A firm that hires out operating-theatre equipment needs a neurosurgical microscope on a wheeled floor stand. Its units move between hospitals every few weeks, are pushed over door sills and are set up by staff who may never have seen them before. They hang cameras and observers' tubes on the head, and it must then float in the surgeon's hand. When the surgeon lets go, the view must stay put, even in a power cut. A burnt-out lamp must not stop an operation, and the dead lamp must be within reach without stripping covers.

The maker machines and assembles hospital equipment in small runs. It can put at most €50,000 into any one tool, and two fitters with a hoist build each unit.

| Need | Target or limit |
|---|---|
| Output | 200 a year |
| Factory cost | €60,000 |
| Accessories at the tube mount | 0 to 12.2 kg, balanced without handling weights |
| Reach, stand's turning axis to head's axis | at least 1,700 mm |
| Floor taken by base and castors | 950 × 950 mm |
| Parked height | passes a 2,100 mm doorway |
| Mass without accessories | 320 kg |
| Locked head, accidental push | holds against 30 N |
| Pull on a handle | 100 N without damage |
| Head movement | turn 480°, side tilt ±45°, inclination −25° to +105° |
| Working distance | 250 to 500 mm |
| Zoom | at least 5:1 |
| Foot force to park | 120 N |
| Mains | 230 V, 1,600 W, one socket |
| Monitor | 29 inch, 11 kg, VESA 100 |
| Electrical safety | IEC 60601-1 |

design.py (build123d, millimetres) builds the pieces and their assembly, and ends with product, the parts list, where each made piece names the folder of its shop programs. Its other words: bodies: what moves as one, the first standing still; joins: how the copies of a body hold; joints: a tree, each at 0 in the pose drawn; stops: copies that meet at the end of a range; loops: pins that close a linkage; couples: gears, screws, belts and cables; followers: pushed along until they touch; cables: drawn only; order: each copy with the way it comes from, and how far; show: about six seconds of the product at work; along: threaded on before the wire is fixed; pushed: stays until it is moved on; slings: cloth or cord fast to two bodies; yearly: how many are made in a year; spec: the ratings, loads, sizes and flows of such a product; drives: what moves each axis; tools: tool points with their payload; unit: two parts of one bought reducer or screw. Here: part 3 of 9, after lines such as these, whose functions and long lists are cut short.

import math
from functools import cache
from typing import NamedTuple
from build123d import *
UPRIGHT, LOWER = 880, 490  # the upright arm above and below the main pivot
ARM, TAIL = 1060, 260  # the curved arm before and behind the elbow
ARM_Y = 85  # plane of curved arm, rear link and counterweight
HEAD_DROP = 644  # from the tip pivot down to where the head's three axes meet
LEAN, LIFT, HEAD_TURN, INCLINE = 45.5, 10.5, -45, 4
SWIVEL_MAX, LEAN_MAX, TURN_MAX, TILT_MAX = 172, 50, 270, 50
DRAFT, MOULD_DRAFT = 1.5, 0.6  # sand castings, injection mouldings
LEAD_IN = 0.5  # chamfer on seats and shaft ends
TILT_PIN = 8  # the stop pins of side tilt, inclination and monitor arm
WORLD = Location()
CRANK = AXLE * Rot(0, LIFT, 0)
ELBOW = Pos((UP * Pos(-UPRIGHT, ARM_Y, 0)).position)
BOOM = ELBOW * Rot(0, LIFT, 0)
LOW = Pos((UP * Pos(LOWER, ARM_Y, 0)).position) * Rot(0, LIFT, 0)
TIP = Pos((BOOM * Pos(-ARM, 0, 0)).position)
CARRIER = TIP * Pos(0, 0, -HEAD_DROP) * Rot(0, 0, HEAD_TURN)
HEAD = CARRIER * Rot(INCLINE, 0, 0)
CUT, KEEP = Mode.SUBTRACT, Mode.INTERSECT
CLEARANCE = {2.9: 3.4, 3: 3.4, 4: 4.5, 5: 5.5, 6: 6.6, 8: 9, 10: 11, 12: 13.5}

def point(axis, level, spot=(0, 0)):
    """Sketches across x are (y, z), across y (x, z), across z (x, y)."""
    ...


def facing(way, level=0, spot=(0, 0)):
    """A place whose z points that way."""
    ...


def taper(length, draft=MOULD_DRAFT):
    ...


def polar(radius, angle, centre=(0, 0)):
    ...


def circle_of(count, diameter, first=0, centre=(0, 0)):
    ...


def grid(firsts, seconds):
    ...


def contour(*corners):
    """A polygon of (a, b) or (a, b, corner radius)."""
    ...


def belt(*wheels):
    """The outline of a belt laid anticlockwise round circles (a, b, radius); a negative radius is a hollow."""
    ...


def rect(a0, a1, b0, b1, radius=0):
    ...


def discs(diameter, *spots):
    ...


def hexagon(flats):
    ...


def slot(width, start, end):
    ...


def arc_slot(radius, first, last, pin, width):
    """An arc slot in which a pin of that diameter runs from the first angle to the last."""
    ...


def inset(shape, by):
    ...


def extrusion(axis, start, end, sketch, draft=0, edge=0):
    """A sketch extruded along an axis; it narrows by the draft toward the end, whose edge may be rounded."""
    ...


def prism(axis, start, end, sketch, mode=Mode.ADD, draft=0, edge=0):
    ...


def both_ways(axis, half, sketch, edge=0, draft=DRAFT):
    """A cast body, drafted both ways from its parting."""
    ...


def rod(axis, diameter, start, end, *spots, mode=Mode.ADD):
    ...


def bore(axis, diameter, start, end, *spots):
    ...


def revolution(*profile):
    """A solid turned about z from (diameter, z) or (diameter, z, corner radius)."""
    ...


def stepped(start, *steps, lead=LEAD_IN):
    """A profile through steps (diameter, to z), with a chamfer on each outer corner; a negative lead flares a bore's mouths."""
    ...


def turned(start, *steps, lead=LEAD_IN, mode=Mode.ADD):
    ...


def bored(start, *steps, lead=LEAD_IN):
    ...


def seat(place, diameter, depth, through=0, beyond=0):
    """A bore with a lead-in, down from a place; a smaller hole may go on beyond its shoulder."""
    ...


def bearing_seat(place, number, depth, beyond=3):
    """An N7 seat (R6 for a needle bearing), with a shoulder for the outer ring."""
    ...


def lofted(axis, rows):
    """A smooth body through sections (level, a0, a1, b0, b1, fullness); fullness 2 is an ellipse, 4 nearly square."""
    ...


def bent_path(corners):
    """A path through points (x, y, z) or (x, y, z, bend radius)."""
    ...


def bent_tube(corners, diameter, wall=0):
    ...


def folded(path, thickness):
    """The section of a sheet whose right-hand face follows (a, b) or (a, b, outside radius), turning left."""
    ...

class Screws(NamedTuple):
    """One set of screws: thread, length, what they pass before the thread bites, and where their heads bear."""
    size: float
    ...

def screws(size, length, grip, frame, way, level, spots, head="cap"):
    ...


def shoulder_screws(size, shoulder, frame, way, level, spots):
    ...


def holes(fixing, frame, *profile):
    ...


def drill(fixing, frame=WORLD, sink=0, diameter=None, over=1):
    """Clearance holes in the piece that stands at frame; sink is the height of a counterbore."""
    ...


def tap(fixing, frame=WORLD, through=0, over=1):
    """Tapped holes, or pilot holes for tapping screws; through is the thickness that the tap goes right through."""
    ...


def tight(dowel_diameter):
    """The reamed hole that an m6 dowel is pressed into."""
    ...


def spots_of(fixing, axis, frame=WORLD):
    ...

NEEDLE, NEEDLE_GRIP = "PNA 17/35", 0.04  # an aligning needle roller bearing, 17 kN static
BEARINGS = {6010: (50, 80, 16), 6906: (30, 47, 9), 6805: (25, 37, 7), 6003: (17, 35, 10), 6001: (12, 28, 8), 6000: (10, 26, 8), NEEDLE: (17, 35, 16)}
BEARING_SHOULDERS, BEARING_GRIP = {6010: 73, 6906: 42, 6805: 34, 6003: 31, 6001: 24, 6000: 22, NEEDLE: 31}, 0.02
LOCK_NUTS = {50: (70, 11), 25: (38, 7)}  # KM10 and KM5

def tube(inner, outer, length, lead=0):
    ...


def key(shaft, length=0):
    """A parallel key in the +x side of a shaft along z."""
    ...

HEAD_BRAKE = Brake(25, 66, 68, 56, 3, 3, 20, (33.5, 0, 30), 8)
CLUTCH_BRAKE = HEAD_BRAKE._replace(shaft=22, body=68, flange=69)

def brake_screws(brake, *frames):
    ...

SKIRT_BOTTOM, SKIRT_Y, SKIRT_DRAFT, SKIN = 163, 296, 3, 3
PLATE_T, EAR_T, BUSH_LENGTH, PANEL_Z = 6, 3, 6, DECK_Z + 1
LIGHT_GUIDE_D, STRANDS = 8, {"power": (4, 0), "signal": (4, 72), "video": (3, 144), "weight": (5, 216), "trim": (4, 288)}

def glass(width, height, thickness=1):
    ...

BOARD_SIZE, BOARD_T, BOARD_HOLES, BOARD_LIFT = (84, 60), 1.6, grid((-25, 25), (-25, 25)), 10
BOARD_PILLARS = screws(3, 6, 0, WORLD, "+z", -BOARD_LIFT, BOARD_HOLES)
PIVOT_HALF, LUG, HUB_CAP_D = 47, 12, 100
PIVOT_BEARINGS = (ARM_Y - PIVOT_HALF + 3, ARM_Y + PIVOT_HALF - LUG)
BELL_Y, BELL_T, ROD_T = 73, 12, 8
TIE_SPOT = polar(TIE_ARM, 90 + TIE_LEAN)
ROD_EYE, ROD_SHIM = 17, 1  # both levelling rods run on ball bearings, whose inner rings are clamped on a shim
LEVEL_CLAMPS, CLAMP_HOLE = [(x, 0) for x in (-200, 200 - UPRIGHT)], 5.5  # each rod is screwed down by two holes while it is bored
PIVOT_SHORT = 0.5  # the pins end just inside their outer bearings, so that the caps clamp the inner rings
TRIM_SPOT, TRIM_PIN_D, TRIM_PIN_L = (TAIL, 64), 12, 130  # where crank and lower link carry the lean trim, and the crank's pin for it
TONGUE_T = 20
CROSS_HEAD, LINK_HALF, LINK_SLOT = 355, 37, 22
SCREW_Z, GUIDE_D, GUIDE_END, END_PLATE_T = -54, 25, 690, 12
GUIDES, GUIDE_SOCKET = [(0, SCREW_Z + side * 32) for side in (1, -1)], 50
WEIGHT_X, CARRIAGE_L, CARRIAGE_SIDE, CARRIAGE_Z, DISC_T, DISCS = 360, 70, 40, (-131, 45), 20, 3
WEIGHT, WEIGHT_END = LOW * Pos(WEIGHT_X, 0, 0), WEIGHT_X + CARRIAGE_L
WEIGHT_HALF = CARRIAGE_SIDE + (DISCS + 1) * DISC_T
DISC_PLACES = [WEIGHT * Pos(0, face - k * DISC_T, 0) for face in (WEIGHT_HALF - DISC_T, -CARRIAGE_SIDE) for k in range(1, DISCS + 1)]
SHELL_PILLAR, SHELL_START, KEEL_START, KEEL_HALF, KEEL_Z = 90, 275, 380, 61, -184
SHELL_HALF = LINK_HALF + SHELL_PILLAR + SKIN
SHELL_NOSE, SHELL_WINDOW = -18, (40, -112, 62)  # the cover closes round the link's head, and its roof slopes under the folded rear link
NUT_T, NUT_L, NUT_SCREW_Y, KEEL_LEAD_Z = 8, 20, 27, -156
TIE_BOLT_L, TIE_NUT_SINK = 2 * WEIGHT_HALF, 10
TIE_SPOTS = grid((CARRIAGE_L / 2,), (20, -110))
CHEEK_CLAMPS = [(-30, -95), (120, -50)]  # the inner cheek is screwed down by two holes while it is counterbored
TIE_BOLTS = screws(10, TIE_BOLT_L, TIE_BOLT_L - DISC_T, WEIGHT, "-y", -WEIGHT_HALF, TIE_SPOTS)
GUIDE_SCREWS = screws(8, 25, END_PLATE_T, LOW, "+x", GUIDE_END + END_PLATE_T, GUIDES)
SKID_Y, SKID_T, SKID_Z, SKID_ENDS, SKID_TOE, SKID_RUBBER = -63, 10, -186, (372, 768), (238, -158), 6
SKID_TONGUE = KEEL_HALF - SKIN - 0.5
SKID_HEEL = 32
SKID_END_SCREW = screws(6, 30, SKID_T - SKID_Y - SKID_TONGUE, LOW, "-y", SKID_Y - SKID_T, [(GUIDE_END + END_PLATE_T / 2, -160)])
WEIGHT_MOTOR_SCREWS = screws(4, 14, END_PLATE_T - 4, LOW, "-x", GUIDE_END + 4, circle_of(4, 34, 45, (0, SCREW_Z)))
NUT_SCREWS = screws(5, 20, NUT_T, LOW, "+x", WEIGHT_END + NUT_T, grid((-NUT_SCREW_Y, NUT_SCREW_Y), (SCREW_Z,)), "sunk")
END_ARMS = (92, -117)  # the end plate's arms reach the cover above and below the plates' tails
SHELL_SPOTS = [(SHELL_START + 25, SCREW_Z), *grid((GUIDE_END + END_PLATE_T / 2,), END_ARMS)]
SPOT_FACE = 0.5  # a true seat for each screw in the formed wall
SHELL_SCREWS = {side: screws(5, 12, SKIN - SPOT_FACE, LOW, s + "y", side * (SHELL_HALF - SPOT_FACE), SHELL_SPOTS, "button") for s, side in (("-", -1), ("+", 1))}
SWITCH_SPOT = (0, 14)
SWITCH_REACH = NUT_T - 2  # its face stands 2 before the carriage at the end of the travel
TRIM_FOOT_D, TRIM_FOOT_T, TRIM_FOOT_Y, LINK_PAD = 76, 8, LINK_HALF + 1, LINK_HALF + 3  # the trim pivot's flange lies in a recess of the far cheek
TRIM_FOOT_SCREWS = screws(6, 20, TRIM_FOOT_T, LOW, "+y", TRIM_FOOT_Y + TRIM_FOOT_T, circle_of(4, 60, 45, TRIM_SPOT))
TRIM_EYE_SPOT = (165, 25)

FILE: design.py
def skid_rubber():
    (front, rear), t = SKID_ENDS, SKID_RUBBER
    top, ramp = SKID_Z + SKID_HEEL + 2, math.degrees(math.atan2(SKID_Z - SKID_TOE[1], front - SKID_TOE[0]))
    bend = (front - taper(t, -ramp / 2), SKID_Z - t, SKID_HEEL + t)
    return extrusion("y", SKID_Y - SKID_T, SKID_Y, folded([polar(t, ramp - 90, SKID_TOE), bend, (rear + t, SKID_Z - t, SKID_HEEL + t), (rear + t, top)], t))


def skid_spacer(fixing):
    return tube(fixing.size + 0.4, {8: 16, 6: 10}[fixing.size], fixing.grip - SKID_T)


@cache
def make_weight_carriage():
    """It runs on four bushes and holds the lead screw's nut.."""
    with BuildPart() as piece:
        prism("x", 0, CARRIAGE_L, rect(-CARRIAGE_SIDE, CARRIAGE_SIDE, *CARRIAGE_Z))
        for spot in GUIDES:
            add(facing("+x", 0, spot) * revolution((0, 0), *stepped(0, (GUIDE_D + 3, CARRIAGE_L), lead=-LEAD_IN), (0, CARRIAGE_L)), mode=CUT)
        seat(facing("+x", CARRIAGE_L, (0, SCREW_Z)), 22.5, CARRIAGE_L)
        drill(TIE_BOLTS, WEIGHT)
        tap(NUT_SCREWS, WEIGHT)
    return piece.part


def weight_plate(near):
    """Its outline fills the cover's rear at one end of the travel and its nose at the other, where a notch clears the cover's pillar.."""
    outline = contour((-68, -128, 10), (75, -128, 4), (75, -108, 4), (165, -108, 10), (155, -36, 380), (102, 83, 10), (46, 83, 10), (-68, -23, 10))
    pillar_x = SHELL_SPOTS[0][0] - CROSS_HEAD
    prism("y", near, near + DISC_T, outline - slot(20, (pillar_x - 20, SCREW_Z), (pillar_x, SCREW_Z)))


@cache
def make_weight_disc():
    with BuildPart() as piece:
        weight_plate(0)
        drill(TIE_BOLTS, DISC_PLACES[0])
    return piece.part


@cache
def make_inner_cheek():
    with BuildPart() as piece:
        weight_plate(-WEIGHT_HALF)
        drill(TIE_BOLTS, WEIGHT)
        bore("y", 25, -WEIGHT_HALF, TIE_NUT_SINK - WEIGHT_HALF, *TIE_SPOTS)
        bore("y", CLAMP_HOLE, -WEIGHT_HALF, 0, *CHEEK_CLAMPS)
    return piece.part


@cache
def make_outer_cheek():
    with BuildPart() as piece:
        weight_plate(WEIGHT_HALF - DISC_T)
        tap(TIE_BOLTS, WEIGHT, through=DISC_T)
    return piece.part


@cache
def make_end_plate():
    with BuildPart() as piece:
        half, stem, (top, foot), arm = SHELL_HALF - SKIN, LINK_HALF, END_ARMS, END_PLATE_T / 2
        side = [(half, foot - arm), (half, foot + arm), (stem, foot + arm, 4), (stem, top - arm, 4), (half, top - arm), (half, top + arm)]
        tongue = [(-SKID_TONGUE, foot - arm, 3), (-SKID_TONGUE, -168, 3), (-20, -168, 3), (-20, -140, 8), (stem, foot - arm, 8)]
        prism("x", GUIDE_END, GUIDE_END + END_PLATE_T, contour(*side, *[(-y, *rest) for y, *rest in side[::-1]], *tongue) - rect(0, 100, SCREW_Z - 7, SCREW_Z + 7))
        tap(SKID_END_SCREW, LOW)
        bore("x", 22.2, GUIDE_END, GUIDE_END + END_PLATE_T, (0, SCREW_Z))
        drill(GUIDE_SCREWS, LOW)
        drill(WEIGHT_MOTOR_SCREWS, LOW, sink=5)
        bore("x", 7, GUIDE_END, GUIDE_END + END_PLATE_T, spots_of(NUT_SCREWS, "x", LOW)[0])
        bore("x", 8, GUIDE_END, GUIDE_END + END_PLATE_T, SWITCH_SPOT)
        for fixing in SHELL_SCREWS.values():
            tap(fixing._replace(places=fixing.places[1:]), LOW)
    return piece.part


WEIGHT_DRIVE = LOW * facing("-x", GUIDE_END + END_PLATE_T, (0, SCREW_Z))


@cache
def weight_motor():
    with BuildPart() as piece:
        turned(-70, (30, -62), (42, 0), (22, 3))
        bore("z", 8.1, -20, 3)
        tap(WEIGHT_MOTOR_SCREWS, WEIGHT_DRIVE, over=0)
    return piece.part


@cache
def weight_screw():
    with BuildPart() as piece:
        turned(-19.9, (8, 4), (12, GUIDE_END + END_PLATE_T - CROSS_HEAD - CARRIAGE_L + NUT_L + 3))
    return piece.part


@cache
def weight_nut():
    with BuildPart() as piece:
        prism("x", 0, NUT_T, slot(26, (4 - NUT_SCREW_Y, 0), (NUT_SCREW_Y - 4, 0)))
        rod("x", 22, -NUT_L, 0)
        bore("x", 12.2, -NUT_L, NUT_T)
        drill(NUT_SCREWS, LOW * Pos(WEIGHT_END, 0, SCREW_Z))
    return piece.part


@cache
def proximity_switch():
    with BuildPart() as piece:
        rod("z", 8, -40, 0)
        prism("z", -SWITCH_REACH - END_PLATE_T - 4, -SWITCH_REACH - END_PLATE_T, hexagon(13))
    return piece.part


@cache
def weight_shell_form(side, wall, past=0):
    """Half of the counterweight's cover, with the keel that the cables lie in."""
    body = contour((SHELL_START, -140, 20), (794, -142, 22), (780, -36, 400), (708, 127, 22), (432, 127, 20), (SHELL_START, SHELL_NOSE, 20))
    keel = contour((KEEL_START, KEEL_Z, 20), (774, KEEL_Z, 36), (778, -80, 20), (KEEL_START, -80, 20))
    shrink = wall - taper(past, 3)
    with BuildPart() as piece:
        for shape, half in ((body, SHELL_HALF), (keel, KEEL_HALF)):
            prism("y", -side * past, side * (half - wall), inset(shape, shrink) if shrink else shape, draft=3, edge=12 - wall)
    return piece.part


def weight_shell(side):
    with BuildPart() as piece:
        add(weight_shell_form(side, 0))
        add(weight_shell_form(side, SKIN, 10), mode=CUT)
        half, low, high = SHELL_WINDOW
        prism("x", SHELL_START - 10, CROSS_HEAD + 20, rect(-half, half, low, high), CUT)
        prism("x", KEEL_START - 10, KEEL_START + 12, rect(-8, 8, KEEL_LEAD_Z - 7, KEEL_LEAD_Z + 7), CUT)
        prism("y", -0.3, 0.3, rect(0, 900, -300, 300), CUT)
        drill(SHELL_SCREWS[side], LOW)
        bore("y", 11, side * (SHELL_HALF - SPOT_FACE), side * (SHELL_HALF + 1), *SHELL_SPOTS)
        if side < 0:
            drill(SKID_END_SCREW, LOW, diameter=11)
    return piece.part


@cache
def make_near_shell():
    return weight_shell(-1)


@cache
def make_far_shell():
    return weight_shell(1)


# ---------------------------------------------------------------- lean trim

# A beam on the far side hangs on the lower link and is led by the crank, so that it stays parallel to the upright. A motor slides a weight along it.
# The weight stands where it balances the head as drawn, and runs down 53 mm for each kg that is added, up to the rated load
BEAM = Pos((CRANK * Pos(point("y", 0, TRIM_SPOT))).position) * Rot(0, 90 - LEAN, 0)
BEAM_Y, BEAM_T, BEAM_HALF = 233, 8, 70
BEAM_FACE = BEAM_Y + BEAM_T
TRIM_PIVOT, BEAM_PIVOT = LOW * facing("+y", -ARM_Y, TRIM_SPOT), BEAM * facing("+y", 0, (LOWER, 0))
BEAM_BEARINGS = [141 + y - PIVOT_BEARINGS[0] for y in PIVOT_BEARINGS]
BEAM_PIVOT_END, TRIM_CAP_T, BEAM_EYE_DEPTH = BEAM_BEARINGS[1] + BEARINGS[6906][2], 5, 6
BEAM_SCREW = screws(10, 30, TRIM_CAP_T + PIVOT_SHORT, BEAM_PIVOT, "+z", BEAM_PIVOT_END + TRIM_CAP_T, [(0, 0)], "button")
TRIM_HUB_SPIGOT, TRIM_HUB_FLANGE, TRIM_COLLAR_D = 54, 10, 46
TRIM_HUB_SCREWS = screws(6, 16, BEAM_T, BEAM_PIVOT, "+z", BEAM_FACE, circle_of(4, 72, 45), "sunk")
TRIM_ENDS, TRIM_X = (50, 730), 60
TRIM_RAIL, TRIM_CARRIAGE, TRIM_MOTOR, TRIM_SIZE = (50, 24), (80, 12), 60, (165, 120, 120)
TRIM, TRIM_NEAR, TRIM_FACE = BEAM * Pos(TRIM_X, 0, 0), BEAM_FACE + 2, BEAM_FACE + TRIM_RAIL[1] + TRIM_CARRIAGE[1]
TRIM_RAIL_SCREWS = screws(5, 16, 8, BEAM, "+y", BEAM_FACE + 8, grid(range(TRIM_ENDS[0] + 60, TRIM_ENDS[1] + 40, 160), (0,)))
TRIM_SCREWS = screws(6, 80, 70, TRIM, "+y", TRIM_FACE + 70, grid((-28, 28), (-17, 17)))
TRIM_PILLAR, TRIM_PILLAR_X = 125, [end + side * (TRIM_SIZE[0] / 2 + 10) for end, side in zip(TRIM_ENDS, (-1, 1))]
TRIM_PILLAR_SPOTS = [(TRIM_PILLAR_X[0], 0), *grid(TRIM_PILLAR_X[1:], (-45, 45))]
TRIM_PILLARS, TRIM_COVER_Y = screws(5, 10, 0, BEAM, "+y", BEAM_FACE, TRIM_PILLAR_SPOTS), BEAM_FACE + TRIM_PILLAR + SKIN
TRIM_COVER_SCREWS = screws(5, 12, SKIN - SPOT_FACE, BEAM, "+y", TRIM_COVER_Y - SPOT_FACE, TRIM_PILLAR_SPOTS, "button")
TRIM_EYES = [LOW * facing("+y", LINK_HALF, TRIM_EYE_SPOT) * Rot(0, 0, -90), BEAM * facing("-y", BEAM_Y, (LOWER - 22, -58))]
TRIM_LEAD_X = TRIM_ENDS[1] + (TRIM_CARRIAGE[0] + TRIM_MOTOR) / 2


@cache
def make_trim_pivot():
    foot = ARM_Y + TRIM_FOOT_Y
    with BuildPart() as piece:
        turned(foot, (TRIM_FOOT_D - 0.05, foot + TRIM_FOOT_T), (TRIM_COLLAR_D, BEAM_BEARINGS[0] - 1.5), (35, BEAM_BEARINGS[0]), (30, BEAM_PIVOT_END - PIVOT_SHORT))
        drill(TRIM_FOOT_SCREWS, TRIM_PIVOT)
        tap(BEAM_SCREW, BEAM_PIVOT)
    return piece.part


@cache
def make_trim_hub():
    """Its bearings lie on either side of a shoulder."""
    (near, far), (_, outer, width) = BEAM_BEARINGS, BEARINGS[6906]
    with BuildPart() as piece:
        turned(near, (58, BEAM_Y - TRIM_HUB_FLANGE), (88, BEAM_Y), (TRIM_HUB_SPIGOT - 0.05, BEAM_FACE - 1))
        bored(near, (outer - BEARING_GRIP, near + width), (BEARING_SHOULDERS[6906], far), (outer - BEARING_GRIP, BEAM_FACE - 1))
        tap(TRIM_HUB_SCREWS, BEAM_PIVOT, through=TRIM_HUB_FLANGE)
    return piece.part


@cache
def make_trim_cap():
    """It clamps the inner rings, and its rim keeps the hub on."""
    with BuildPart() as piece:
        turned(BEAM_PIVOT_END, (35, BEAM_PIVOT_END + 1), (TRIM_COLLAR_D, BEAM_PIVOT_END + TRIM_CAP_T))
        bore("z", CLEARANCE[10], BEAM_PIVOT_END, BEAM_PIVOT_END + TRIM_CAP_T)
    return piece.part


def beam_outline():
    (top, foot), rim = TRIM_PILLAR_X, 22
    return contour((top - rim, 0, 60), (top, -BEAM_HALF, 14), (foot + rim, -BEAM_HALF, 20), (foot + rim, BEAM_HALF, 20), (top, BEAM_HALF, 14))


@cache
def make_trim_beam():
    with BuildPart() as piece:
        prism("y", BEAM_Y, BEAM_FACE, beam_outline() - slot(10, (TRIM_LEAD_X - 12, 0), (TRIM_LEAD_X, 0)))
        bearing_seat(facing("-y", BEAM_Y), 6001, BEAM_EYE_DEPTH)
        seat(facing("-y", BEAM_Y, (LOWER, 0)), TRIM_HUB_SPIGOT, BEAM_T)
        drill(TRIM_HUB_SCREWS, BEAM)
        for fixing in (TRIM_RAIL_SCREWS, TRIM_PILLARS):
            tap(fixing, BEAM, through=BEAM_T)
        add(BEAM.inverse() * TRIM_EYES[1] * extrusion("z", -BEAM_T, 0, discs(6)), mode=CUT)
    return piece.part


@cache
def trim_slide():
    """Its carriage runs between a block at one end and the motor at the other."""
    (wide, high), (first, last), reach = TRIM_RAIL, TRIM_ENDS, TRIM_CARRIAGE[0] / 2
    with BuildPart() as piece:
        prism("y", BEAM_FACE, BEAM_FACE + high, rect(first - reach, last + reach, -wide / 2, wide / 2))
        for start, end in ((first - reach - 6, first - reach), (last + reach, last + reach + TRIM_MOTOR)):
            prism("y", BEAM_FACE, TRIM_FACE - 1, rect(start, end, -wide / 2, wide / 2))
        prism("y", BEAM_FACE + high - 3, BEAM_FACE + high, rect(first - reach, last + reach, -8, 8), CUT)
        drill(TRIM_RAIL_SCREWS, BEAM, sink=high, diameter=6)
    return piece.part


@cache
def trim_carriage():
    (length, high), half = TRIM_CARRIAGE, TRIM_RAIL[0] / 2
    with BuildPart() as piece:
        prism("y", TRIM_FACE - high + 0.1, TRIM_FACE, rect(-length / 2, length / 2, -half, half))
        prism("y", TRIM_FACE - high - 2.9, TRIM_FACE, rect(-length / 2, length / 2, -7.95, 7.95))
        tap(TRIM_SCREWS, TRIM, through=high - 1.1)
    return piece.part


@cache
def make_trim_weight():
    """It straddles its slide."""
    length, thick, wide = TRIM_SIZE
    with BuildPart() as piece:
        prism("y", TRIM_NEAR, TRIM_NEAR + thick, rect(-length / 2, length / 2, -wide / 2, wide / 2))
        prism("y", TRIM_NEAR, TRIM_FACE, rect(-length, length, -TRIM_RAIL[0] / 2 - 1, TRIM_RAIL[0] / 2 + 1), CUT)
        drill(TRIM_SCREWS, TRIM, sink=thick)
    return piece.part


@cache
def trim_cover_form(wall, past=0):
    """It closes round the beam's edge, so that the weight's whole travel is out of reach."""
    return extrusion("y", BEAM_Y - past, TRIM_COVER_Y - wall, inset(beam_outline(), wall - SKIN - 1 - taper(past, 3)), draft=3, edge=8 - wall)


@cache
def make_trim_cover():
    with BuildPart() as piece:
        add(trim_cover_form(0))
        add(trim_cover_form(SKIN, 10), mode=CUT)
        drill(TRIM_COVER_SCREWS, BEAM)
        bore("y", 11, TRIM_COVER_Y - SPOT_FACE, TRIM_COVER_Y + 1, *TRIM_PILLAR_SPOTS)
    return piece.part


# ---------------------------------------------------------------- curved arm

TUBE_D, TUBE_WALL, TUBE_R, TUBE_CREST, SOCKET = 72, 3, 1700, 154, 55
ROOT_ANGLE, TIP_ANGLE = 13.5, 12  # the tube's arc on either side of its crest
TUBE_CENTRE = (-ARM / 2, TUBE_CREST - TUBE_R)
ROOT_MOUTH, TIP_MOUTH = polar(TUBE_R, 90 - ROOT_ANGLE, TUBE_CENTRE), polar(TUBE_R, 90 + TIP_ANGLE, TUBE_CENTRE)
ROOT_FRAME, TIP_FRAME = BOOM * Rot(0, ROOT_ANGLE, 0), BOOM * Pos(-ARM, 0, 0) * Rot(0, -TIP_ANGLE, 0)
ROOT_X, _, ROOT_Z = (ROOT_FRAME.inverse() * BOOM * Pos(ROOT_MOUTH[0], 0, ROOT_MOUTH[1])).position
TIP_X, _, TIP_Z = (TIP_FRAME.inverse() * BOOM * Pos(TIP_MOUTH[0], 0, TIP_MOUTH[1])).position
TUBE_APEX = polar(TUBE_R / math.cos(math.radians((ROOT_ANGLE + TIP_ANGLE) / 2)), 90 + (TIP_ANGLE - ROOT_ANGLE) / 2, TUBE_CENTRE)
TUBE_PATH = [(x, 0, z, *r) for (x, z), *r in ((polar(SOCKET, -ROOT_ANGLE, ROOT_MOUTH),), (TUBE_APEX, TUBE_R), (polar(SOCKET, 180 + TIP_ANGLE, TIP_MOUTH),))]
TAIL_SPOT = polar(TAIL, ROOT_ANGLE)
TIE_SAG, TIE_DEPTH, TIE_END, TIE_T, TIE_Y = 80.5, 34, (-4, 10), 12, BELL_Y + BELL_T + ROD_SHIM - ARM_Y
TIE_R = (ARM / 2) ** 2 / (2 * TIE_SAG) + TIE_SAG / 2
TIE_CENTRE = (-ARM / 2, TIE_SAG - TIE_R)
TIE_CLAMPS = [polar(TIE_R + 1, 90 + a, TIE_CENTRE) for a in (-11.5, 11.5)]
TIE_ROD = ELBOW * Pos(TIE_SPOT[0], TIE_Y, TIE_SPOT[1]) * Rot(0, LIFT, 0)
TIE_ROOT, TIE_TIP = (screws(10, 20, ROD_T + ROD_SHIM, frame, "+y", TIE_Y + ROD_T, [TIE_SPOT], "button") for frame in (ELBOW, TIP))
HANGER_HALF, HANGER_FOOT = 24, -53
TIP_SCREW = shoulder_screws(10, 70, TIP, "+y", 70 - HANGER_HALF - 2, [(0, 0)])
# The tube is bonded, and the tips of two screws at each end stand in holes in its wall
TUBE_PIN_Y, TUBE_PIN_SPOTS = TUBE_D / 2 - TUBE_WALL + 10.5, (16, 40)
ROOT_SCREWS = screws(6, 10, 0, ROOT_FRAME, "+y", TUBE_PIN_Y, [(ROOT_X + x, ROOT_Z) for x in TUBE_PIN_SPOTS], "set")
TIP_END_SCREWS = screws(6, 10, 0, TIP_FRAME, "+y", TUBE_PIN_Y, [(TIP_X - x, TIP_Z) for x in TUBE_PIN_SPOTS], "set")
TUBE_SCREWS = ROOT_SCREWS._replace(places=ROOT_SCREWS.places + TIP_END_SCREWS.places)


@cache
def make_curved_tube():
    with BuildPart() as piece:
        add(bent_tube(TUBE_PATH, TUBE_D, TUBE_WALL))
        holes(TUBE_SCREWS, BOOM, (6.1, 0), (6.1, -14))
    return piece.part


@cache
def make_tie_rod():
    """Curved like the tube that hides it, and deepest where it bends most.."""
    ends = [(0, 0), (-ARM, 0)]
    with BuildPart() as piece:
        with BuildSketch(Plane.XZ.offset(-TIE_T)):
            with BuildLine():
                for side, z in zip((-1, 1), TIE_END):
                    ThreePointArc((0, z), (-ARM / 2, TIE_SAG + side * TIE_DEPTH / 2), (-ARM, z))
                for x, _ in ends:
                    Line((x, TIE_END[0]), (x, TIE_END[1]))
            make_face()
            add(discs(2 * ROD_EYE, *ends))
        extrude(amount=TIE_T)
        windows = [slot(12, *[polar(TIE_R, 90 + 3 * k + end, TIE_CENTRE) for end in (-1, 1)]) for k in range(-3, 4)]
        prism("y", 0, TIE_T, Sketch() + windows, CUT)
        bore("y", CLAMP_HOLE, 0, TIE_T, *TIE_CLAMPS)
        for spot in ends:
            bearing_seat(facing("-y", 0, spot), 6000, ROD_T, TIE_T - ROD_T)
    return piece.part


ELBOW_ROWS = [(ROOT_X, -46, 46, 26, 120, 2), (-90, -46, 46, 26, 121, 2), (-30, -46, 46, 25, 121, 2.2), (40, -45, 45, 22, 119, 2.3),
              (100, -39, 39, 20, 110, 2.3), (150, -30, 30, 23, 100, 2.3), (186, -20, 20, 30, 92, 2.3)]


@cache
def elbow_outside():
    with BuildPart() as piece:
        add(lofted("x", ELBOW_ROWS))
        add(both_ways("y", PIVOT_HALF, belt((0, 0, 56), (55, 52, 16), (40, 62, 10), (-76, 62, 10), (-94, 8, -30)), edge=3))
        add(both_ways("y", TONGUE_T / 2, belt((165, 60, 34), (*TAIL_SPOT, 25))))
    return piece.part


@cache
def elbow_room():
    """The way of the tie rod and the slot between the lugs."""
    with BuildPart() as piece:
        rod("x", TUBE_D - 2 * TUBE_WALL, ROOT_X - 40, -60, (0, ROOT_Z))
        prism("x", -84, 70, rect(-PIVOT_HALF + LUG, PIVOT_HALF - LUG, -90, 109, 30) + rect(-PIVOT_HALF + LUG, PIVOT_HALF - LUG, -90, 0))
        prism("x", 60, 125, rect(-24, 24, -20, 92, 20))
    return piece.part


@cache
def make_elbow_housing():
    with BuildPart() as piece:
        add(elbow_outside())
        add(elbow_room(), mode=CUT)
        seat(facing("-x", ROOT_X, (0, ROOT_Z)), TUBE_D + 0.2, SOCKET)
        bearing_seat(facing("-y", -PIVOT_HALF), 6906, 2 * PIVOT_HALF - 3)
        bearing_seat(facing("-y", -TONGUE_T / 2, TAIL_SPOT), NEEDLE, 18, 2)
        holes(TIE_ROOT, ROOT_FRAME, (20, 50), (20, 10))
        tap(ROOT_SCREWS, ROOT_FRAME, through=10, over=5)
    return piece.part


TIP_LEAF = contour((-48, -54, 26), (50, -36, 80), (96, 40, 40), (96, TIP_Z - 6, 8), (4, TIP_Z - 6, 10), (-32, 26, 100))

@cache
def tip_outside():
    brow = contour((-20, 36), (TIP_X + 10, 20), (TIP_X + 10, 128), (46, 128, 45))
    with BuildPart() as piece:
        rod("x", 87, -20, TIP_X, (0, TIP_Z))
        add(both_ways("y", 60, brow), mode=KEEP)
        add(both_ways("y", PIVOT_HALF, TIP_LEAF, edge=3))
    return piece.part


@cache
def tip_room():
    with BuildPart() as piece:
        rod("x", TUBE_D - 2 * TUBE_WALL, 60, TIP_X + 40, (0, TIP_Z))
        prism("y", -HANGER_HALF - 2, HANGER_HALF + 2, contour((-80, -80), (104, -80), (104, 20, 20), (120, 50, 20), (120, 150), (-80, 150)))
    return piece.part


@cache
def make_tip_housing():
    with BuildPart() as piece:
        add(tip_outside())
        add(tip_room(), mode=CUT)
        seat(facing("+x", TIP_X, (0, TIP_Z)), TUBE_D + 0.2, SOCKET)
        drill(TIP_SCREW._replace(grip=30), TIP_FRAME, sink=4, diameter=12.05)
        tap(TIP_SCREW, TIP_FRAME, through=PIVOT_HALF - HANGER_HALF - 2)
        tap(TIP_END_SCREWS, TIP_FRAME, through=10, over=5)
    return piece.part


def make_tip_cover():
    return extrusion("y", -PIVOT_HALF, -PIVOT_HALF - 2, inset(TIP_LEAF, 5))


@cache
def hanger_casting():
    fin = contour((-54, HANGER_FOOT - 3), (56, HANGER_FOOT - 3), (56, -14, 14), (30, 24, 40), (30, 104, 30), (2, 146, 19), (-30, 112, 90), (-54, 10, 260))
    pocket = contour((-16, -70), (32, -70), (32, -28, 10), (70, -28), (70, 170), (24, 170), (-9, 110, 12), (-27, 102, 14), (-29, 32, 12), (22, 22, 16), (22, -22, 18), (-16, -24, 6))
    with BuildPart() as piece:
        for side in (-1, 1):
            prism("y", 0, side * HANGER_HALF, fin, draft=DRAFT, edge=6)
        prism("y", HANGER_HALF, 0, pocket, CUT, draft=DRAFT, edge=2)  # for tie rod and loom
    return piece.part


@cache
def make_hanger():
    with BuildPart() as piece:
        add(hanger_casting())
        prism("y", -30, 30, rect(-70, 70, HANGER_FOOT - 10, HANGER_FOOT), CUT)
        bearing_seat(facing("-y", -HANGER_HALF), 6001, 2 * HANGER_HALF - 2, 2)
        tap(TIE_TIP, TIP)
        tap(COLLAR_SCREWS, TIP)
    return piece.part


# ---------------------------------------------------------------- axis 4: head rotation

COLLAR_D, COLLAR_TOP, COLLAR_Z = 110, HEAD_DROP + HANGER_FOOT, 539
HUNG = TIP * Pos(0, 0, -HEAD_DROP)
BLOCK_Z, BLOCK_TOP = 492, 532
TURN_BEARINGS = (BLOCK_Z, BLOCK_TOP - 10)
TURN_SPACER = TURN_BEARINGS[1] - TURN_BEARINGS[0] - BEARINGS[6805][2]
TURN_BRAKE = CARRIER * facing("-z", BLOCK_Z)
TURN_NUT_Z = BLOCK_Z - HEAD_BRAKE.hub[2]
SPINDLE_BORE, SPINDLE_HEAD, SPINDLE_END = 17, 58, TURN_NUT_Z - 17
JOINT_D, JOINT_Z, JOINT_TOP, JOINT_TAB = 56, 415, SPINDLE_END - 2, (-34, 431)  # the rotary joint under the spindle
ROTOR_D, ROTOR_FLATS, ROTOR_FOOT, ROTOR_TOP = 38, 34, JOINT_TOP - 8, SPINDLE_END + 8
ROTOR_SCREW = screws(4, 6, 0, HUNG, "+x", 12.5 + 6, [(0, SPINDLE_END + 4)], "set")
RING_T, FIXED_PIN_R, MOVING_PIN_R = 5, 36, 43
COLLAR_SCREWS = screws(6, 30, 16, HUNG, "-z", COLLAR_TOP - 16, grid((-41, 41), (-11, 11)))
HEAD_SPINDLE_SCREWS = screws(5, 16, 5, HUNG, "-z", COLLAR_Z + 3, circle_of(4, 44, 45))
TURN_BRAKE_SCREWS = brake_screws(HEAD_BRAKE, TURN_BRAKE)
FIXED_PIN = CARRIER * Pos(0, -FIXED_PIN_R, BLOCK_TOP + 1)
MOVING_PIN = CARRIER * Pos(0, -MOVING_PIN_R, BLOCK_TOP - 10)
SPINE_Y, WALL_T, SPINE_HALF, SPINE_Z = 50, 28, 44, 276
LINK_Z = (324, 424)
SPINE_SCREWS = screws(6, 35, WALL_T - 7, CARRIER, "+y", SPINE_Y + WALL_T - 7, grid((-32, 32), (BLOCK_Z + 9, BLOCK_TOP - 9)))
JOINT_SCREW = screws(4, 12, EAR_T, CARRIER, "-y", SPINE_Y - EAR_T, [JOINT_TAB])
CARRIER_Z, CARRIER_TOP, CARRIER_REAR, COVER_WALL = 269, 537, 64, 2.5
FLANGE_HALF = COLLAR_D / 2 - COVER_WALL - 0.3
RIM_Y, RIM_T = 42, 0.8  # the cover's rear rim stands proud of its flanks
CARRIER_COVER_SCREWS = Screws(3, 10, COVER_WALL + RIM_T + 0.3, [CARRIER * facing(s + "x", side * (COLLAR_D / 2 + RIM_T), (SPINE_Y + 7, z))
                                                       for s, side in (("-", -1), ("+", 1)) for z in (296, 456)], "sunk")
DISPLAY_Z, LAMP_Z = 408, 524
LOOM_PORT = (0, 484)  # straight above the upper tilt link's shaft, where the link passes under it at both ends of the side tilt
DISPLAY, STATUS_LAMP = CARRIER * facing("-y", -57, (0, DISPLAY_Z)), CARRIER * facing("-y", -52, (0, LAMP_Z))


@cache
def make_hanger_collar():
    with BuildPart() as piece:
        turned(COLLAR_Z, (COLLAR_D, COLLAR_TOP), lead=1)
        bored(COLLAR_Z, (SPINDLE_HEAD + 0.1, COLLAR_Z + 8), (24, COLLAR_Z + 28), (48, COLLAR_TOP))
        drill(COLLAR_SCREWS, HUNG, sink=COLLAR_TOP - COLLAR_Z)
        tap(HEAD_SPINDLE_SCREWS, HUNG)
        add(HUNG.inverse() * FIXED_PIN * tube(0, tight(5), 18), mode=CUT)
    return piece.part


@cache
def make_head_spindle():
    with BuildPart() as piece:
        turned(SPINDLE_END, (25, BLOCK_TOP - 3), (28.5, BLOCK_TOP + 0.5), (SPINDLE_HEAD, COLLAR_Z + 8))
        bored(SPINDLE_END, (SPINDLE_BORE, COLLAR_Z + 8))
        drill(HEAD_SPINDLE_SCREWS, HUNG, sink=10)
        add(Pos(0, 0, BLOCK_Z - 15) * key(25), mode=CUT)
    return piece.part


@cache
def joint_rotor():
    """It stands still with the spindle, so that nothing twists in the bore. A spanner on its flats seats it, and a set screw locks it."""
    with BuildPart() as piece:
        turned(ROTOR_FOOT, (ROTOR_D, ROTOR_TOP))
        for side in (-1, 1):
            prism("z", JOINT_TOP, ROTOR_TOP, rect(-ROTOR_D, ROTOR_D, side * ROTOR_FLATS / 2, side * ROTOR_D), CUT)
        bore("z", 25, SPINDLE_END, ROTOR_TOP)
        tap(ROTOR_SCREW, HUNG, through=6)
    return piece.part


@cache
def joint_stator():
    x, z = JOINT_TAB
    with BuildPart() as piece:
        turned(JOINT_Z, (JOINT_D, JOINT_TOP))
        prism("z", JOINT_TOP - EAR_T, JOINT_TOP, contour((x - 6, SPINE_Y), (x - 6, 20), (-20, 0), (x + 14, SPINE_Y)))
        prism("y", SPINE_Y - EAR_T, SPINE_Y, rect(x - 6, x + 6, z - 6, JOINT_TOP))
        bore("z", ROTOR_D + 0.1, ROTOR_FOOT, JOINT_TOP)
        drill(JOINT_SCREW, CARRIER)
    return piece.part


@cache
def make_stop_ring():
    """A lost-motion ring: one pin drags its lug round until the lug meets the other, which gives 540 degrees.."""
    free = TURN_MAX / 2
    with BuildPart() as piece:
        lug = contour((0, 0), polar(90, free - 90), polar(90, 90), polar(90, 270 - free)) & discs(2 * MOVING_PIN_R + 6)
        prism("z", 0, RING_T, discs(SPINDLE_HEAD + 8) + lug)
        bore("z", SPINDLE_HEAD + 0.4, 0, RING_T)
        for angle in (free - 90, 270 - free):
            prism("z", 0, RING_T, Rot(0, 0, angle) * rect(SPINDLE_HEAD / 2, 60, -2.5, 2.5) - discs(SPINDLE_HEAD + 8), CUT)
    return piece.part


@cache
def make_carrier_block():
    with BuildPart() as piece:
        prism("z", BLOCK_Z, BLOCK_TOP, contour((-SPINE_HALF, SPINE_Y), (-SPINE_HALF, -SPINE_HALF - 4.5, 43), (SPINE_HALF, -SPINE_HALF - 4.5, 43), (SPINE_HALF, SPINE_Y)))
        bearing_seat(facing("-z", BLOCK_Z), 6805, BLOCK_TOP - BLOCK_Z - 3)
        tap(TURN_BRAKE_SCREWS, CARRIER)
        tap(SPINE_SCREWS, CARRIER)
        add(CARRIER.inverse() * MOVING_PIN * Pos(0, 0, -2) * tube(0, tight(5), 12), mode=CUT)
    return piece.part


def make_turn_spacer():
    return tube(33.5, 36.9, TURN_SPACER, 0.3)


# ---------------------------------------------------------------- axis 5: side tilt about a remote centre

LINK_Y, LINK_T, LINK_HEIGHT = SPINE_Y + WALL_T + 4, 28, 55
YOKE_X, BAR_X = -105, -155
BAR_Y, BAR_T, YOKE_Y, YOKE_HALF, YOKE_FACE = LINK_Y + LINK_T + 1, 14.8, 158, 22, 21
# The yoke turns on two ball bearings at each pivot, which bear the head's overhung 29 N m; the bar on one at each end
YOKE_BOSS_D, BAR_END_D, YOKE_PILOT, YOKE_WASHER = 48, 38, (14, 3), (10.5, 25, 4)
YOKE_BEARINGS = (YOKE_Y - YOKE_FACE, YOKE_Y + YOKE_FACE - BEARINGS[6003][2])
YOKE_SPACER, BAR_BEARING = YOKE_BEARINGS[1] - YOKE_BEARINGS[0] - BEARINGS[6003][2], LINK_Y + LINK_T + 3.9
YOKE_BOW, BAR_BOW = (94, 140), (16, 480)  # how far the corner of each stands out, and its radius, so that the rear tube can swing into it
LEAD_D, DRIVE_LEAD_D, VIDEO_D = 2.5, 3.5, 3  # the lead of a small unit, that of a fine drive, and the video cable
# In the yoke's channel light guide and bus lie side by side, with three thin leads before them and the video cable behind; two grommets grip all six
CHANNEL_WIDTH, CHANNEL_LOOM_Y, LOOM_ACROSS, LOOM_ASIDE = 23, YOKE_Y + YOKE_HALF - 9, 4.4, 6
GROMMET_LENGTH, GROMMET_SHARES = 20, (0.66, 0.34)  # their places, as shares of the channel's length
LINK_TRAVEL, CLAMP_HALF, CLAMP_T, CLAMP_SUNK, CLAMP_ENDS, TILT_STOP_R = 24, 21, 10, 8, (-41, 27), 32
DRIVE_SIZE, DRIVE_SQUARE, DRIVE_LENGTH, DRIVE_BORE = 76, 64, 78, 19
NUT_END = LOCK_NUTS[25][1] + 1  # along each drive's shaft: lock nut, clutch, then gear and motor
CLUTCH_END = NUT_END + CLUTCH_BRAKE.hub[2]
CLUTCH_KEY = Pos(0, 0, (NUT_END + CLUTCH_END) / 2)
DRIVEN_END = (25, NUT_END), (CLUTCH_BRAKE.shaft, CLUTCH_END - 0.5)
TILT_DRIVE = CARRIER * facing("-y", SPINE_Y, (0, LINK_Z[0]))
LINK_SHAFTS = [CARRIER * facing("-y", SPINE_Y, (0, z)) for z in LINK_Z]
SHAFT_BEARINGS = (-7, 3 - WALL_T)
SHAFT_SPACER = SHAFT_BEARINGS[0] - SHAFT_BEARINGS[1] - BEARINGS[6805][2]
CLUTCH = facing("-z", CLUTCH_END)
ANGLE_RING, ANGLE_RING_Z = (40, 48, 2), CLUTCH_END - CLUTCH_BRAKE.height - CLUTCH_BRAKE.disc  # on the shaft's side of the clutch
READER_SCREWS = screws(3, 8, EAR_T, WORLD, "+z", EAR_T, grid((-12, 12), (-26,)))
DRIVE_SCREWS = screws(4, 70, DRIVE_SQUARE - 4, WORLD, "+z", DRIVE_SQUARE - 4, grid((-32, 32), (-32, 32)))
LINK_SHAFT_SCREWS = screws(6, 35, 6 + LINK_T - CLAMP_SUNK, WORLD, "-z", SPINE_Y - LINK_Y - LINK_T - 6, circle_of(2, 40))
TILT_STOP = CARRIER * facing("-y", LINK_Y + CLAMP_SUNK, (-TILT_STOP_R, LINK_Z[0]))
YOKE_PIVOTS, BAR_PIVOTS = [(YOKE_X, z) for z in (0, *LINK_Z)], [(BAR_X, z) for z in (0, LINK_Z[0])]
YOKE_HEAD = YOKE_Y + YOKE_FACE + YOKE_WASHER[2]
YOKE_SCREWS = screws(10, 90, YOKE_HEAD - LINK_Y - LINK_T + YOKE_PILOT[1] + 0.5, CARRIER, "+y", YOKE_HEAD, YOKE_PIVOTS)
BAR_SCREWS = shoulder_screws(10, 16, CARRIER, "+y", LINK_Y + LINK_T + 16, BAR_PIVOTS)
CARRIER_BOARD = CARRIER * Pos(0, 16, LINK_Z[0] + DRIVE_SIZE / 2 + BOARD_LIFT)


@cache
def make_carrier_spine():
    with BuildPart() as piece:
        prism("y", SPINE_Y, SPINE_Y + WALL_T, rect(-SPINE_HALF, SPINE_HALF, SPINE_Z, BLOCK_TOP, 4))
        prism("y", SPINE_Y, CARRIER_REAR, rect(-FLANGE_HALF, FLANGE_HALF, SPINE_Z, BLOCK_TOP, 4))
        for z in LINK_Z:
            bearing_seat(facing("-y", SPINE_Y, (0, z)), 6805, WALL_T - 3)
        bore("y", 22, SPINE_Y, SPINE_Y + WALL_T, LOOM_PORT)
        prism("y", SPINE_Y + WALL_T - 7, SPINE_Y + WALL_T, Pos(0, LINK_Z[0]) * arc_slot(TILT_STOP_R, 180 - TILT_MAX, 180 + TILT_MAX, TILT_PIN, TILT_PIN + 1), CUT)
        drill(SPINE_SCREWS, CARRIER, sink=8)
        tap(DRIVE_SCREWS.within(TILT_DRIVE), CARRIER)
        for fixing in (CARRIER_COVER_SCREWS, JOINT_SCREW, READER_SCREWS.within(TILT_DRIVE)):
            tap(fixing, CARRIER)
    return piece.part


@cache
def carrier_form(wall):
    """Round in front, with drafted flanks and a raised shield; its chin leans back."""
    half, rear, front_y = COLLAR_D / 2 - wall, CARRIER_REAR + wall, -70
    rise = taper(CARRIER_REAR - front_y, 1)
    shield = contour((-27, 450, 6), (-27, 361, 200), (0, 276, 7), (27, 361, 200), (27, 450, 6))
    face = contour((10, 256), (-33, 256), (-57, 361, 150), (-57, 466), (10, 466))
    with BuildPart() as piece:
        for z, front in ((CARRIER_Z - 4, 31), (311, 43), (366, 53), (430, 55), (485, 55), (CARRIER_TOP + 4, 55)):
            with BuildSketch(Plane.XY.offset(z)):
                add(contour((-half, rear), (1.5 - half, wall - front, half - 2.5), (half - 1.5, wall - front, half - 2.5), (half, rear)))
        loft()
        add(extrusion("y", -10, front_y, inset(shield, wall) if wall else shield, 1) & extrusion("x", -40, 40, inset(face, wall) if wall else face))
        prism("x", -60, 60, contour((rear, CARRIER_Z + wall), (rear, CARRIER_TOP + wall), (front_y, CARRIER_TOP + wall - rise), (front_y, CARRIER_Z + wall + rise)), KEEP)
    return piece.part


@cache
def carrier_moulding():
    with BuildPart() as piece:
        add(carrier_form(0))
        rim = rect(-COLLAR_D / 2 - RIM_T, COLLAR_D / 2 + RIM_T, CARRIER_Z, CARRIER_TOP)
        prism("y", CARRIER_REAR, RIM_Y, rim, draft=MOULD_DRAFT)
        add(carrier_form(COVER_WALL), mode=CUT)
        add(CARRIER.inverse() * DISPLAY * Pos(0, 0, -1.2) * glass(42.4, 70.4, 3), mode=CUT)
        bore("y", 8, -60, -45, (0, DISPLAY_Z))
        bore("y", 5.1, -60, -45, (0, LAMP_Z))
    return piece.part


@cache
def make_carrier_cover():
    with BuildPart() as piece:
        add(carrier_moulding())
        drill(CARRIER_COVER_SCREWS, CARRIER)
    return piece.part


@cache
def make_tilt_link():
    """Both links slide on their shafts and are clamped at the works, to set the head's three axes through one point."""
    half, near, far = LINK_HEIGHT / 2, LINK_Y, LINK_Y + LINK_T
    frame = CARRIER * Pos(0, 0, LINK_Z[0])
    with BuildPart() as piece:
        prism("y", near, far, belt((115, 3 - half, 3), (115, half - 3, 3), (YOKE_X, 0, half), (BAR_X - 4, 0, 16), (YOKE_X, 0, half)))
        prism("y", near, near + 12, Sketch() + [slot(8, (62, z), (98, z)) for z in (-9, 9)], CUT)
        prism("y", near, near + CLAMP_SUNK, rect(CLAMP_ENDS[0] - LINK_TRAVEL, CLAMP_ENDS[1] + LINK_TRAVEL, -CLAMP_HALF, CLAMP_HALF, 4), CUT)
        prism("y", near, far, slot(29, (-LINK_TRAVEL - 9, 0), (LINK_TRAVEL + 9, 0)), CUT)
        seat(facing("+y", far, (YOKE_X, 0)), YOKE_PILOT[0], YOKE_PILOT[1] + 0.5)
        tap(YOKE_SCREWS, frame, through=LINK_T)
        tap(BAR_SCREWS, frame, through=LINK_T)
    return piece.part


@cache
def make_link_clamp():
    """It lies in the link's recess and carries the stop pin.."""
    back = LINK_Y + CLAMP_SUNK
    with BuildPart() as piece:
        prism("y", back - CLAMP_T, back, rect(*CLAMP_ENDS, 0.2 - CLAMP_HALF, CLAMP_HALF - 0.2, 5))
        bore("y", 29, back - CLAMP_T, back)
        bore("y", tight(TILT_PIN), back - CLAMP_T, back, (-TILT_STOP_R, 0))
        tap(LINK_SHAFT_SCREWS.within(LINK_SHAFTS[0]), CARRIER * Pos(0, 0, LINK_Z[0]), through=CLAMP_T)
    return piece.part


def link_shaft(*steps):
    flange = SPINE_Y - LINK_Y - LINK_T
    turned(flange - 6, (54, flange), (28.55, 3 - WALL_T), *steps)
    drill(LINK_SHAFT_SCREWS._replace(grip=6))


@cache
def make_upper_shaft():
    with BuildPart() as piece:
        link_shaft((25, 9))
    return piece.part


@cache
def make_lower_shaft():
    with BuildPart() as piece:
        link_shaft(*DRIVEN_END)
        add(CLUTCH_KEY * key(22), mode=CUT)
    return piece.part


def make_shaft_spacer():
    return tube(33.5, 36.9, SHAFT_SPACER, 0.3)


@cache
def fine_drive_case():
    """The motor lies across the back and turns the strain wave gear through a worm, so the output stands fast without power."""
    half = DRIVE_SIZE / 2
    with BuildPart() as piece:
        prism("z", 0, DRIVE_SQUARE, rect(-half, half, -half, half, 5))
        turned(DRIVE_SQUARE - 1, (70, DRIVE_LENGTH))
        rod("x", 18, -27, 27, (27, DRIVE_LENGTH - 10))
        turned(0, (73, CLUTCH_END + 8), (24.2, DRIVE_LENGTH), lead=0, mode=CUT)
        drill(DRIVE_SCREWS, sink=5)
        prism("y", -half, -half + 8, rect(-5, 5, 0, 12), CUT)
        tap(BOARD_PILLARS.within(CARRIER_BOARD), TILT_DRIVE)
    return piece.part


@cache
def fine_drive_output():
    with BuildPart() as piece:
        turned(CLUTCH_END, (69, CLUTCH_END + 7.9), (24, DRIVE_LENGTH), lead=0)
        bore("z", DRIVE_BORE, 0, DRIVE_LENGTH)
        tap(brake_screws(HEAD_BRAKE, CLUTCH), through=8)
    return piece.part


@cache
def angle_reader():
    with BuildPart() as piece:
        prism("z", 0, ANGLE_RING_Z - ANGLE_RING[2] - 0.5, rect(-7, 7, -31, -20))
        prism("z", 0, EAR_T, rect(-16, 16, -30, -22, 2))
        drill(READER_SCREWS)
    return piece.part


def bow_line(x, bow, low, high):
    """A centre line that bows out to -x between the bottom link and the lower tilt link."""
    return bent_path([(x, low, 0), (x, 34, 0, 40), (x - bow[0], LINK_Z[0] / 2, 0, bow[1]), (x, LINK_Z[0] - 34, 0, 40), (x, high, 0)])


def band(line, width):
    with BuildSketch() as sketch:
        SlotArc(line, width)
    return sketch.sketch


def loom_channel():
    return bow_line(YOKE_X, YOKE_BOW, 0, LINK_Z[0]).trim(0.13, 0.87)


@cache
def yoke_casting():
    with BuildPart() as piece:
        add(Pos(0, YOKE_Y, 0) * both_ways("y", YOKE_HALF, band(bow_line(YOKE_X, YOKE_BOW, 0, LINK_Z[1]), 2 * YOKE_HALF), edge=7))
        add([Pos(x, YOKE_Y, z) * both_ways("y", YOKE_HALF + 1, discs(YOKE_BOSS_D), edge=2) for x, z in YOKE_PIVOTS])
        prism("y", YOKE_Y + YOKE_HALF, YOKE_Y, band(loom_channel(), CHANNEL_WIDTH), CUT, draft=DRAFT, edge=4)
    return piece.part


@cache
def make_yoke():
    with BuildPart() as piece:
        add(yoke_casting())
        for side, way in ((-1, "-y"), (1, "+y")):
            bore("y", BEARINGS[6003][1] + 5, YOKE_Y + side * YOKE_FACE, YOKE_Y + side * (YOKE_HALF + 2), *YOKE_PIVOTS)
            for spot in YOKE_PIVOTS:
                bearing_seat(facing(way, YOKE_Y + side * YOKE_FACE, spot), 6003, BEARINGS[6003][2], YOKE_FACE)
    return piece.part


@cache
def loom_grommet():
    """It is bonded to the channel's floor; the leads run along z."""
    half, floor = CHANNEL_WIDTH / 2 - 0.3, YOKE_Y - CHANNEL_LOOM_Y
    sides = (-LOOM_ACROSS, LOOM_ACROSS)
    leads = [discs(LIGHT_GUIDE_D, *grid(sides, (0,))), discs(LEAD_D, *grid(sides, (-LOOM_ASIDE,))), discs(DRIVE_LEAD_D, (0, -LOOM_ASIDE)), discs(VIDEO_D, (0, LOOM_ASIDE))]
    return extrusion("z", -GROMMET_LENGTH / 2, GROMMET_LENGTH / 2, rect(-half, half, floor, floor + YOKE_HALF, 4) - leads)


def in_channel(share):
    spot, along = loom_channel().position_at(share), loom_channel().tangent_at(share)
    return CARRIER * Pos(spot.X, CHANNEL_LOOM_Y, spot.Y) * Rot(0, math.degrees(math.atan2(along.X, along.Y)), 0)


@cache
def make_yoke_bar():
    with BuildPart() as piece:
        outline = band(bow_line(BAR_X, BAR_BOW, 0, LINK_Z[0]), 28) + discs(BAR_END_D, *BAR_PIVOTS)
        prism("y", BAR_Y, BAR_Y + BAR_T, inset(inset(outline, -12), 12))
        for spot in BAR_PIVOTS:
            bearing_seat(facing("+y", BAR_Y + BAR_T, spot), 6001, BAR_Y + BAR_T - BAR_BEARING)
    return piece.part


@cache
def make_yoke_pin():
    """Its pilot sits in the link, and one screw clamps it and both inner rings.."""
    shoulder = YOKE_BEARINGS[0] - LINK_Y - LINK_T
    end = shoulder + 2 * YOKE_FACE - PIVOT_SHORT
    with BuildPart() as piece:
        turned(-YOKE_PILOT[1], (YOKE_PILOT[0] - 0.03, 0), (YOKE_WASHER[1], shoulder), (BEARINGS[6003][0], end))
        bored(-YOKE_PILOT[1], (YOKE_WASHER[0], end), lead=0)
    return piece.part


# ---------------------------------------------------------------- axis 6: inclination, and the balance slides

CHEEK_X, CHEEK_HALF, INCLINE_STOP_R = -72, 39, 29
INCLINE_STOP = CARRIER * facing("+x", CHEEK_X + WALL_T - 17, (INCLINE_STOP_R, 0))
TILT_COVER_X = CHEEK_X + 22
INCLINE_LEAD = (CHEEK_X - 11, 0)
INCLINE_DRIVE = CARRIER * facing("-x", CHEEK_X) * Rot(0, 0, 90)
INCLINE_SHAFT = HEAD * facing("-x", CHEEK_X)
TILT_COVER_SCREWS = Screws(3, 10, COVER_WALL + 0.3, [CARRIER * facing(s + "z", side * (CHEEK_HALF + COVER_WALL + 0.3), (CHEEK_X + 14, 0)) for s, side in (("-", -1), ("+", 1))], "sunk")
SLIDE_X, SLIDE_T, SLIDE_FLOOR, SLIDE_AXIS = CHEEK_X + 36, 26, 7, 15
SLIDES = [HEAD * Pos(SLIDE_X, 0, 0), HEAD * Pos(SLIDE_X + SLIDE_T, 0, 0) * Rot(-90, 0, 0)]
# Each small drive is a gear motor whose output shaft is the lead screw, and a nut on what it moves
MOTOR_D, MOTOR_NOSE, MOTOR_FLATS, MOTOR_JOURNAL, SLIDE_MOTOR, LENS_MOTOR = 19, (12, 8), (17, 8), 6, 70, 46
SLIDE_SCREW, LENS_SCREW, SLIDE_NUT, NUT_HEAD, LENS_NUT = (5, 0.8), (4, 0.5), (10, 14), (13, 3), (8, 14)
# A moves the head back, for a tube at the side port; B lowers it, for the rated load at the height of the tubes
CARRIAGE_HALF, BED_WALL, SLIDE_ROD_D = 20, 10, 8


class Slide(NamedTuple):
    """A balance slide: its range, and the end at which its motor stands."""
    travel: tuple
    side: int

    @property
    def ends(self):
        return [end + way * (CARRIAGE_HALF + BED_WALL + NUT_HEAD[1] * (way == self.side)) for end, way in zip(self.travel, (-1, 1))]

    @property
    def screw_length(self):
        return self.travel[1] - self.travel[0] + BED_WALL + NUT_HEAD[1] + SLIDE_NUT[1]

    def place(self, level):
        return facing("+y" if self.side > 0 else "-y", level, (SLIDE_AXIS, 0))


SLIDE_A, SLIDE_B = Slide((-5, 35), 1), Slide((-5, 57), -1)
SLIDE_MOTORS = [SLIDES[0] * SLIDE_A.place(SLIDE_A.ends[1]), SLIDES[1] * SLIDE_B.place(SLIDE_B.ends[0])]
SLIDE_SPOTS, SLIDE_RODS = grid((-14, 14), (-10, 10)), [(SLIDE_AXIS, z) for z in (-22, 22)]
BED_SCREWS = screws(4, 10, 3, WORLD, "+x", 3, SLIDE_SPOTS)
# The cheek slides on two shoulder screws in the bottom link, and a motor moves it to balance the side tilt
CROSS_Y, CROSS_HALF, CROSS_LENGTH, CROSS_SUNK = LINK_Y - 14, 35, 70, 10
CROSS_RANGE = (-15, 25)  # from the full load to the bare tubes
CROSS_BLOCK = (CHEEK_X + CROSS_RANGE[0] - CROSS_LENGTH, CHEEK_X + CROSS_RANGE[0])
CROSS_SPOTS = grid((CROSS_Y,), (-22, 22))
CROSS_RODS = shoulder_screws(12, CROSS_LENGTH + CROSS_RANGE[1] - CROSS_RANGE[0] + CROSS_SUNK, CARRIER, "-x", CROSS_BLOCK[0] - CROSS_RANGE[1], CROSS_SPOTS)
CROSS_MOTOR_X, CROSS_NUT_HEAD, CROSS_SCREW_LENGTH = CHEEK_X - 44, 20, 56
CROSS_MOTOR = CARRIER * facing("-x", CROSS_MOTOR_X, (CROSS_Y, 0)) * Rot(0, 0, 90)
LEFT_KNUCKLE_X, KNUCKLE_LENGTH, TENON = CHEEK_X - DRIVE_LENGTH - 7, 28, (12, 4)


@cache
def make_bottom_link():
    start, end = CROSS_BLOCK
    with BuildPart() as piece:
        prism("y", 2 * CROSS_Y - LINK_Y, LINK_Y + LINK_T, rect(start, end, -CROSS_HALF, CROSS_HALF, 3))
        prism("y", LINK_Y, LINK_Y + LINK_T, belt((start + 3, 3 - CROSS_HALF, 3), (start + 3, CROSS_HALF - 3, 3), (BAR_X, 0, 16)))
        seat(facing("+y", LINK_Y + LINK_T, YOKE_PIVOTS[0]), YOKE_PILOT[0], YOKE_PILOT[1] + 0.5)
        for fixing in (YOKE_SCREWS, BAR_SCREWS):
            tap(fixing._replace(places=fixing.places[:1]), CARRIER)
        bore("x", 18, start, end, *CROSS_SPOTS)
        bore("x", MOTOR_D + 1, start, CROSS_MOTOR_X, (CROSS_Y, 0))
        bore("x", MOTOR_NOSE[0], start, end, (CROSS_Y, 0))
        bore("x", 16, CROSS_MOTOR_X + MOTOR_NOSE[1], end, (CROSS_Y, 0))
    return piece.part
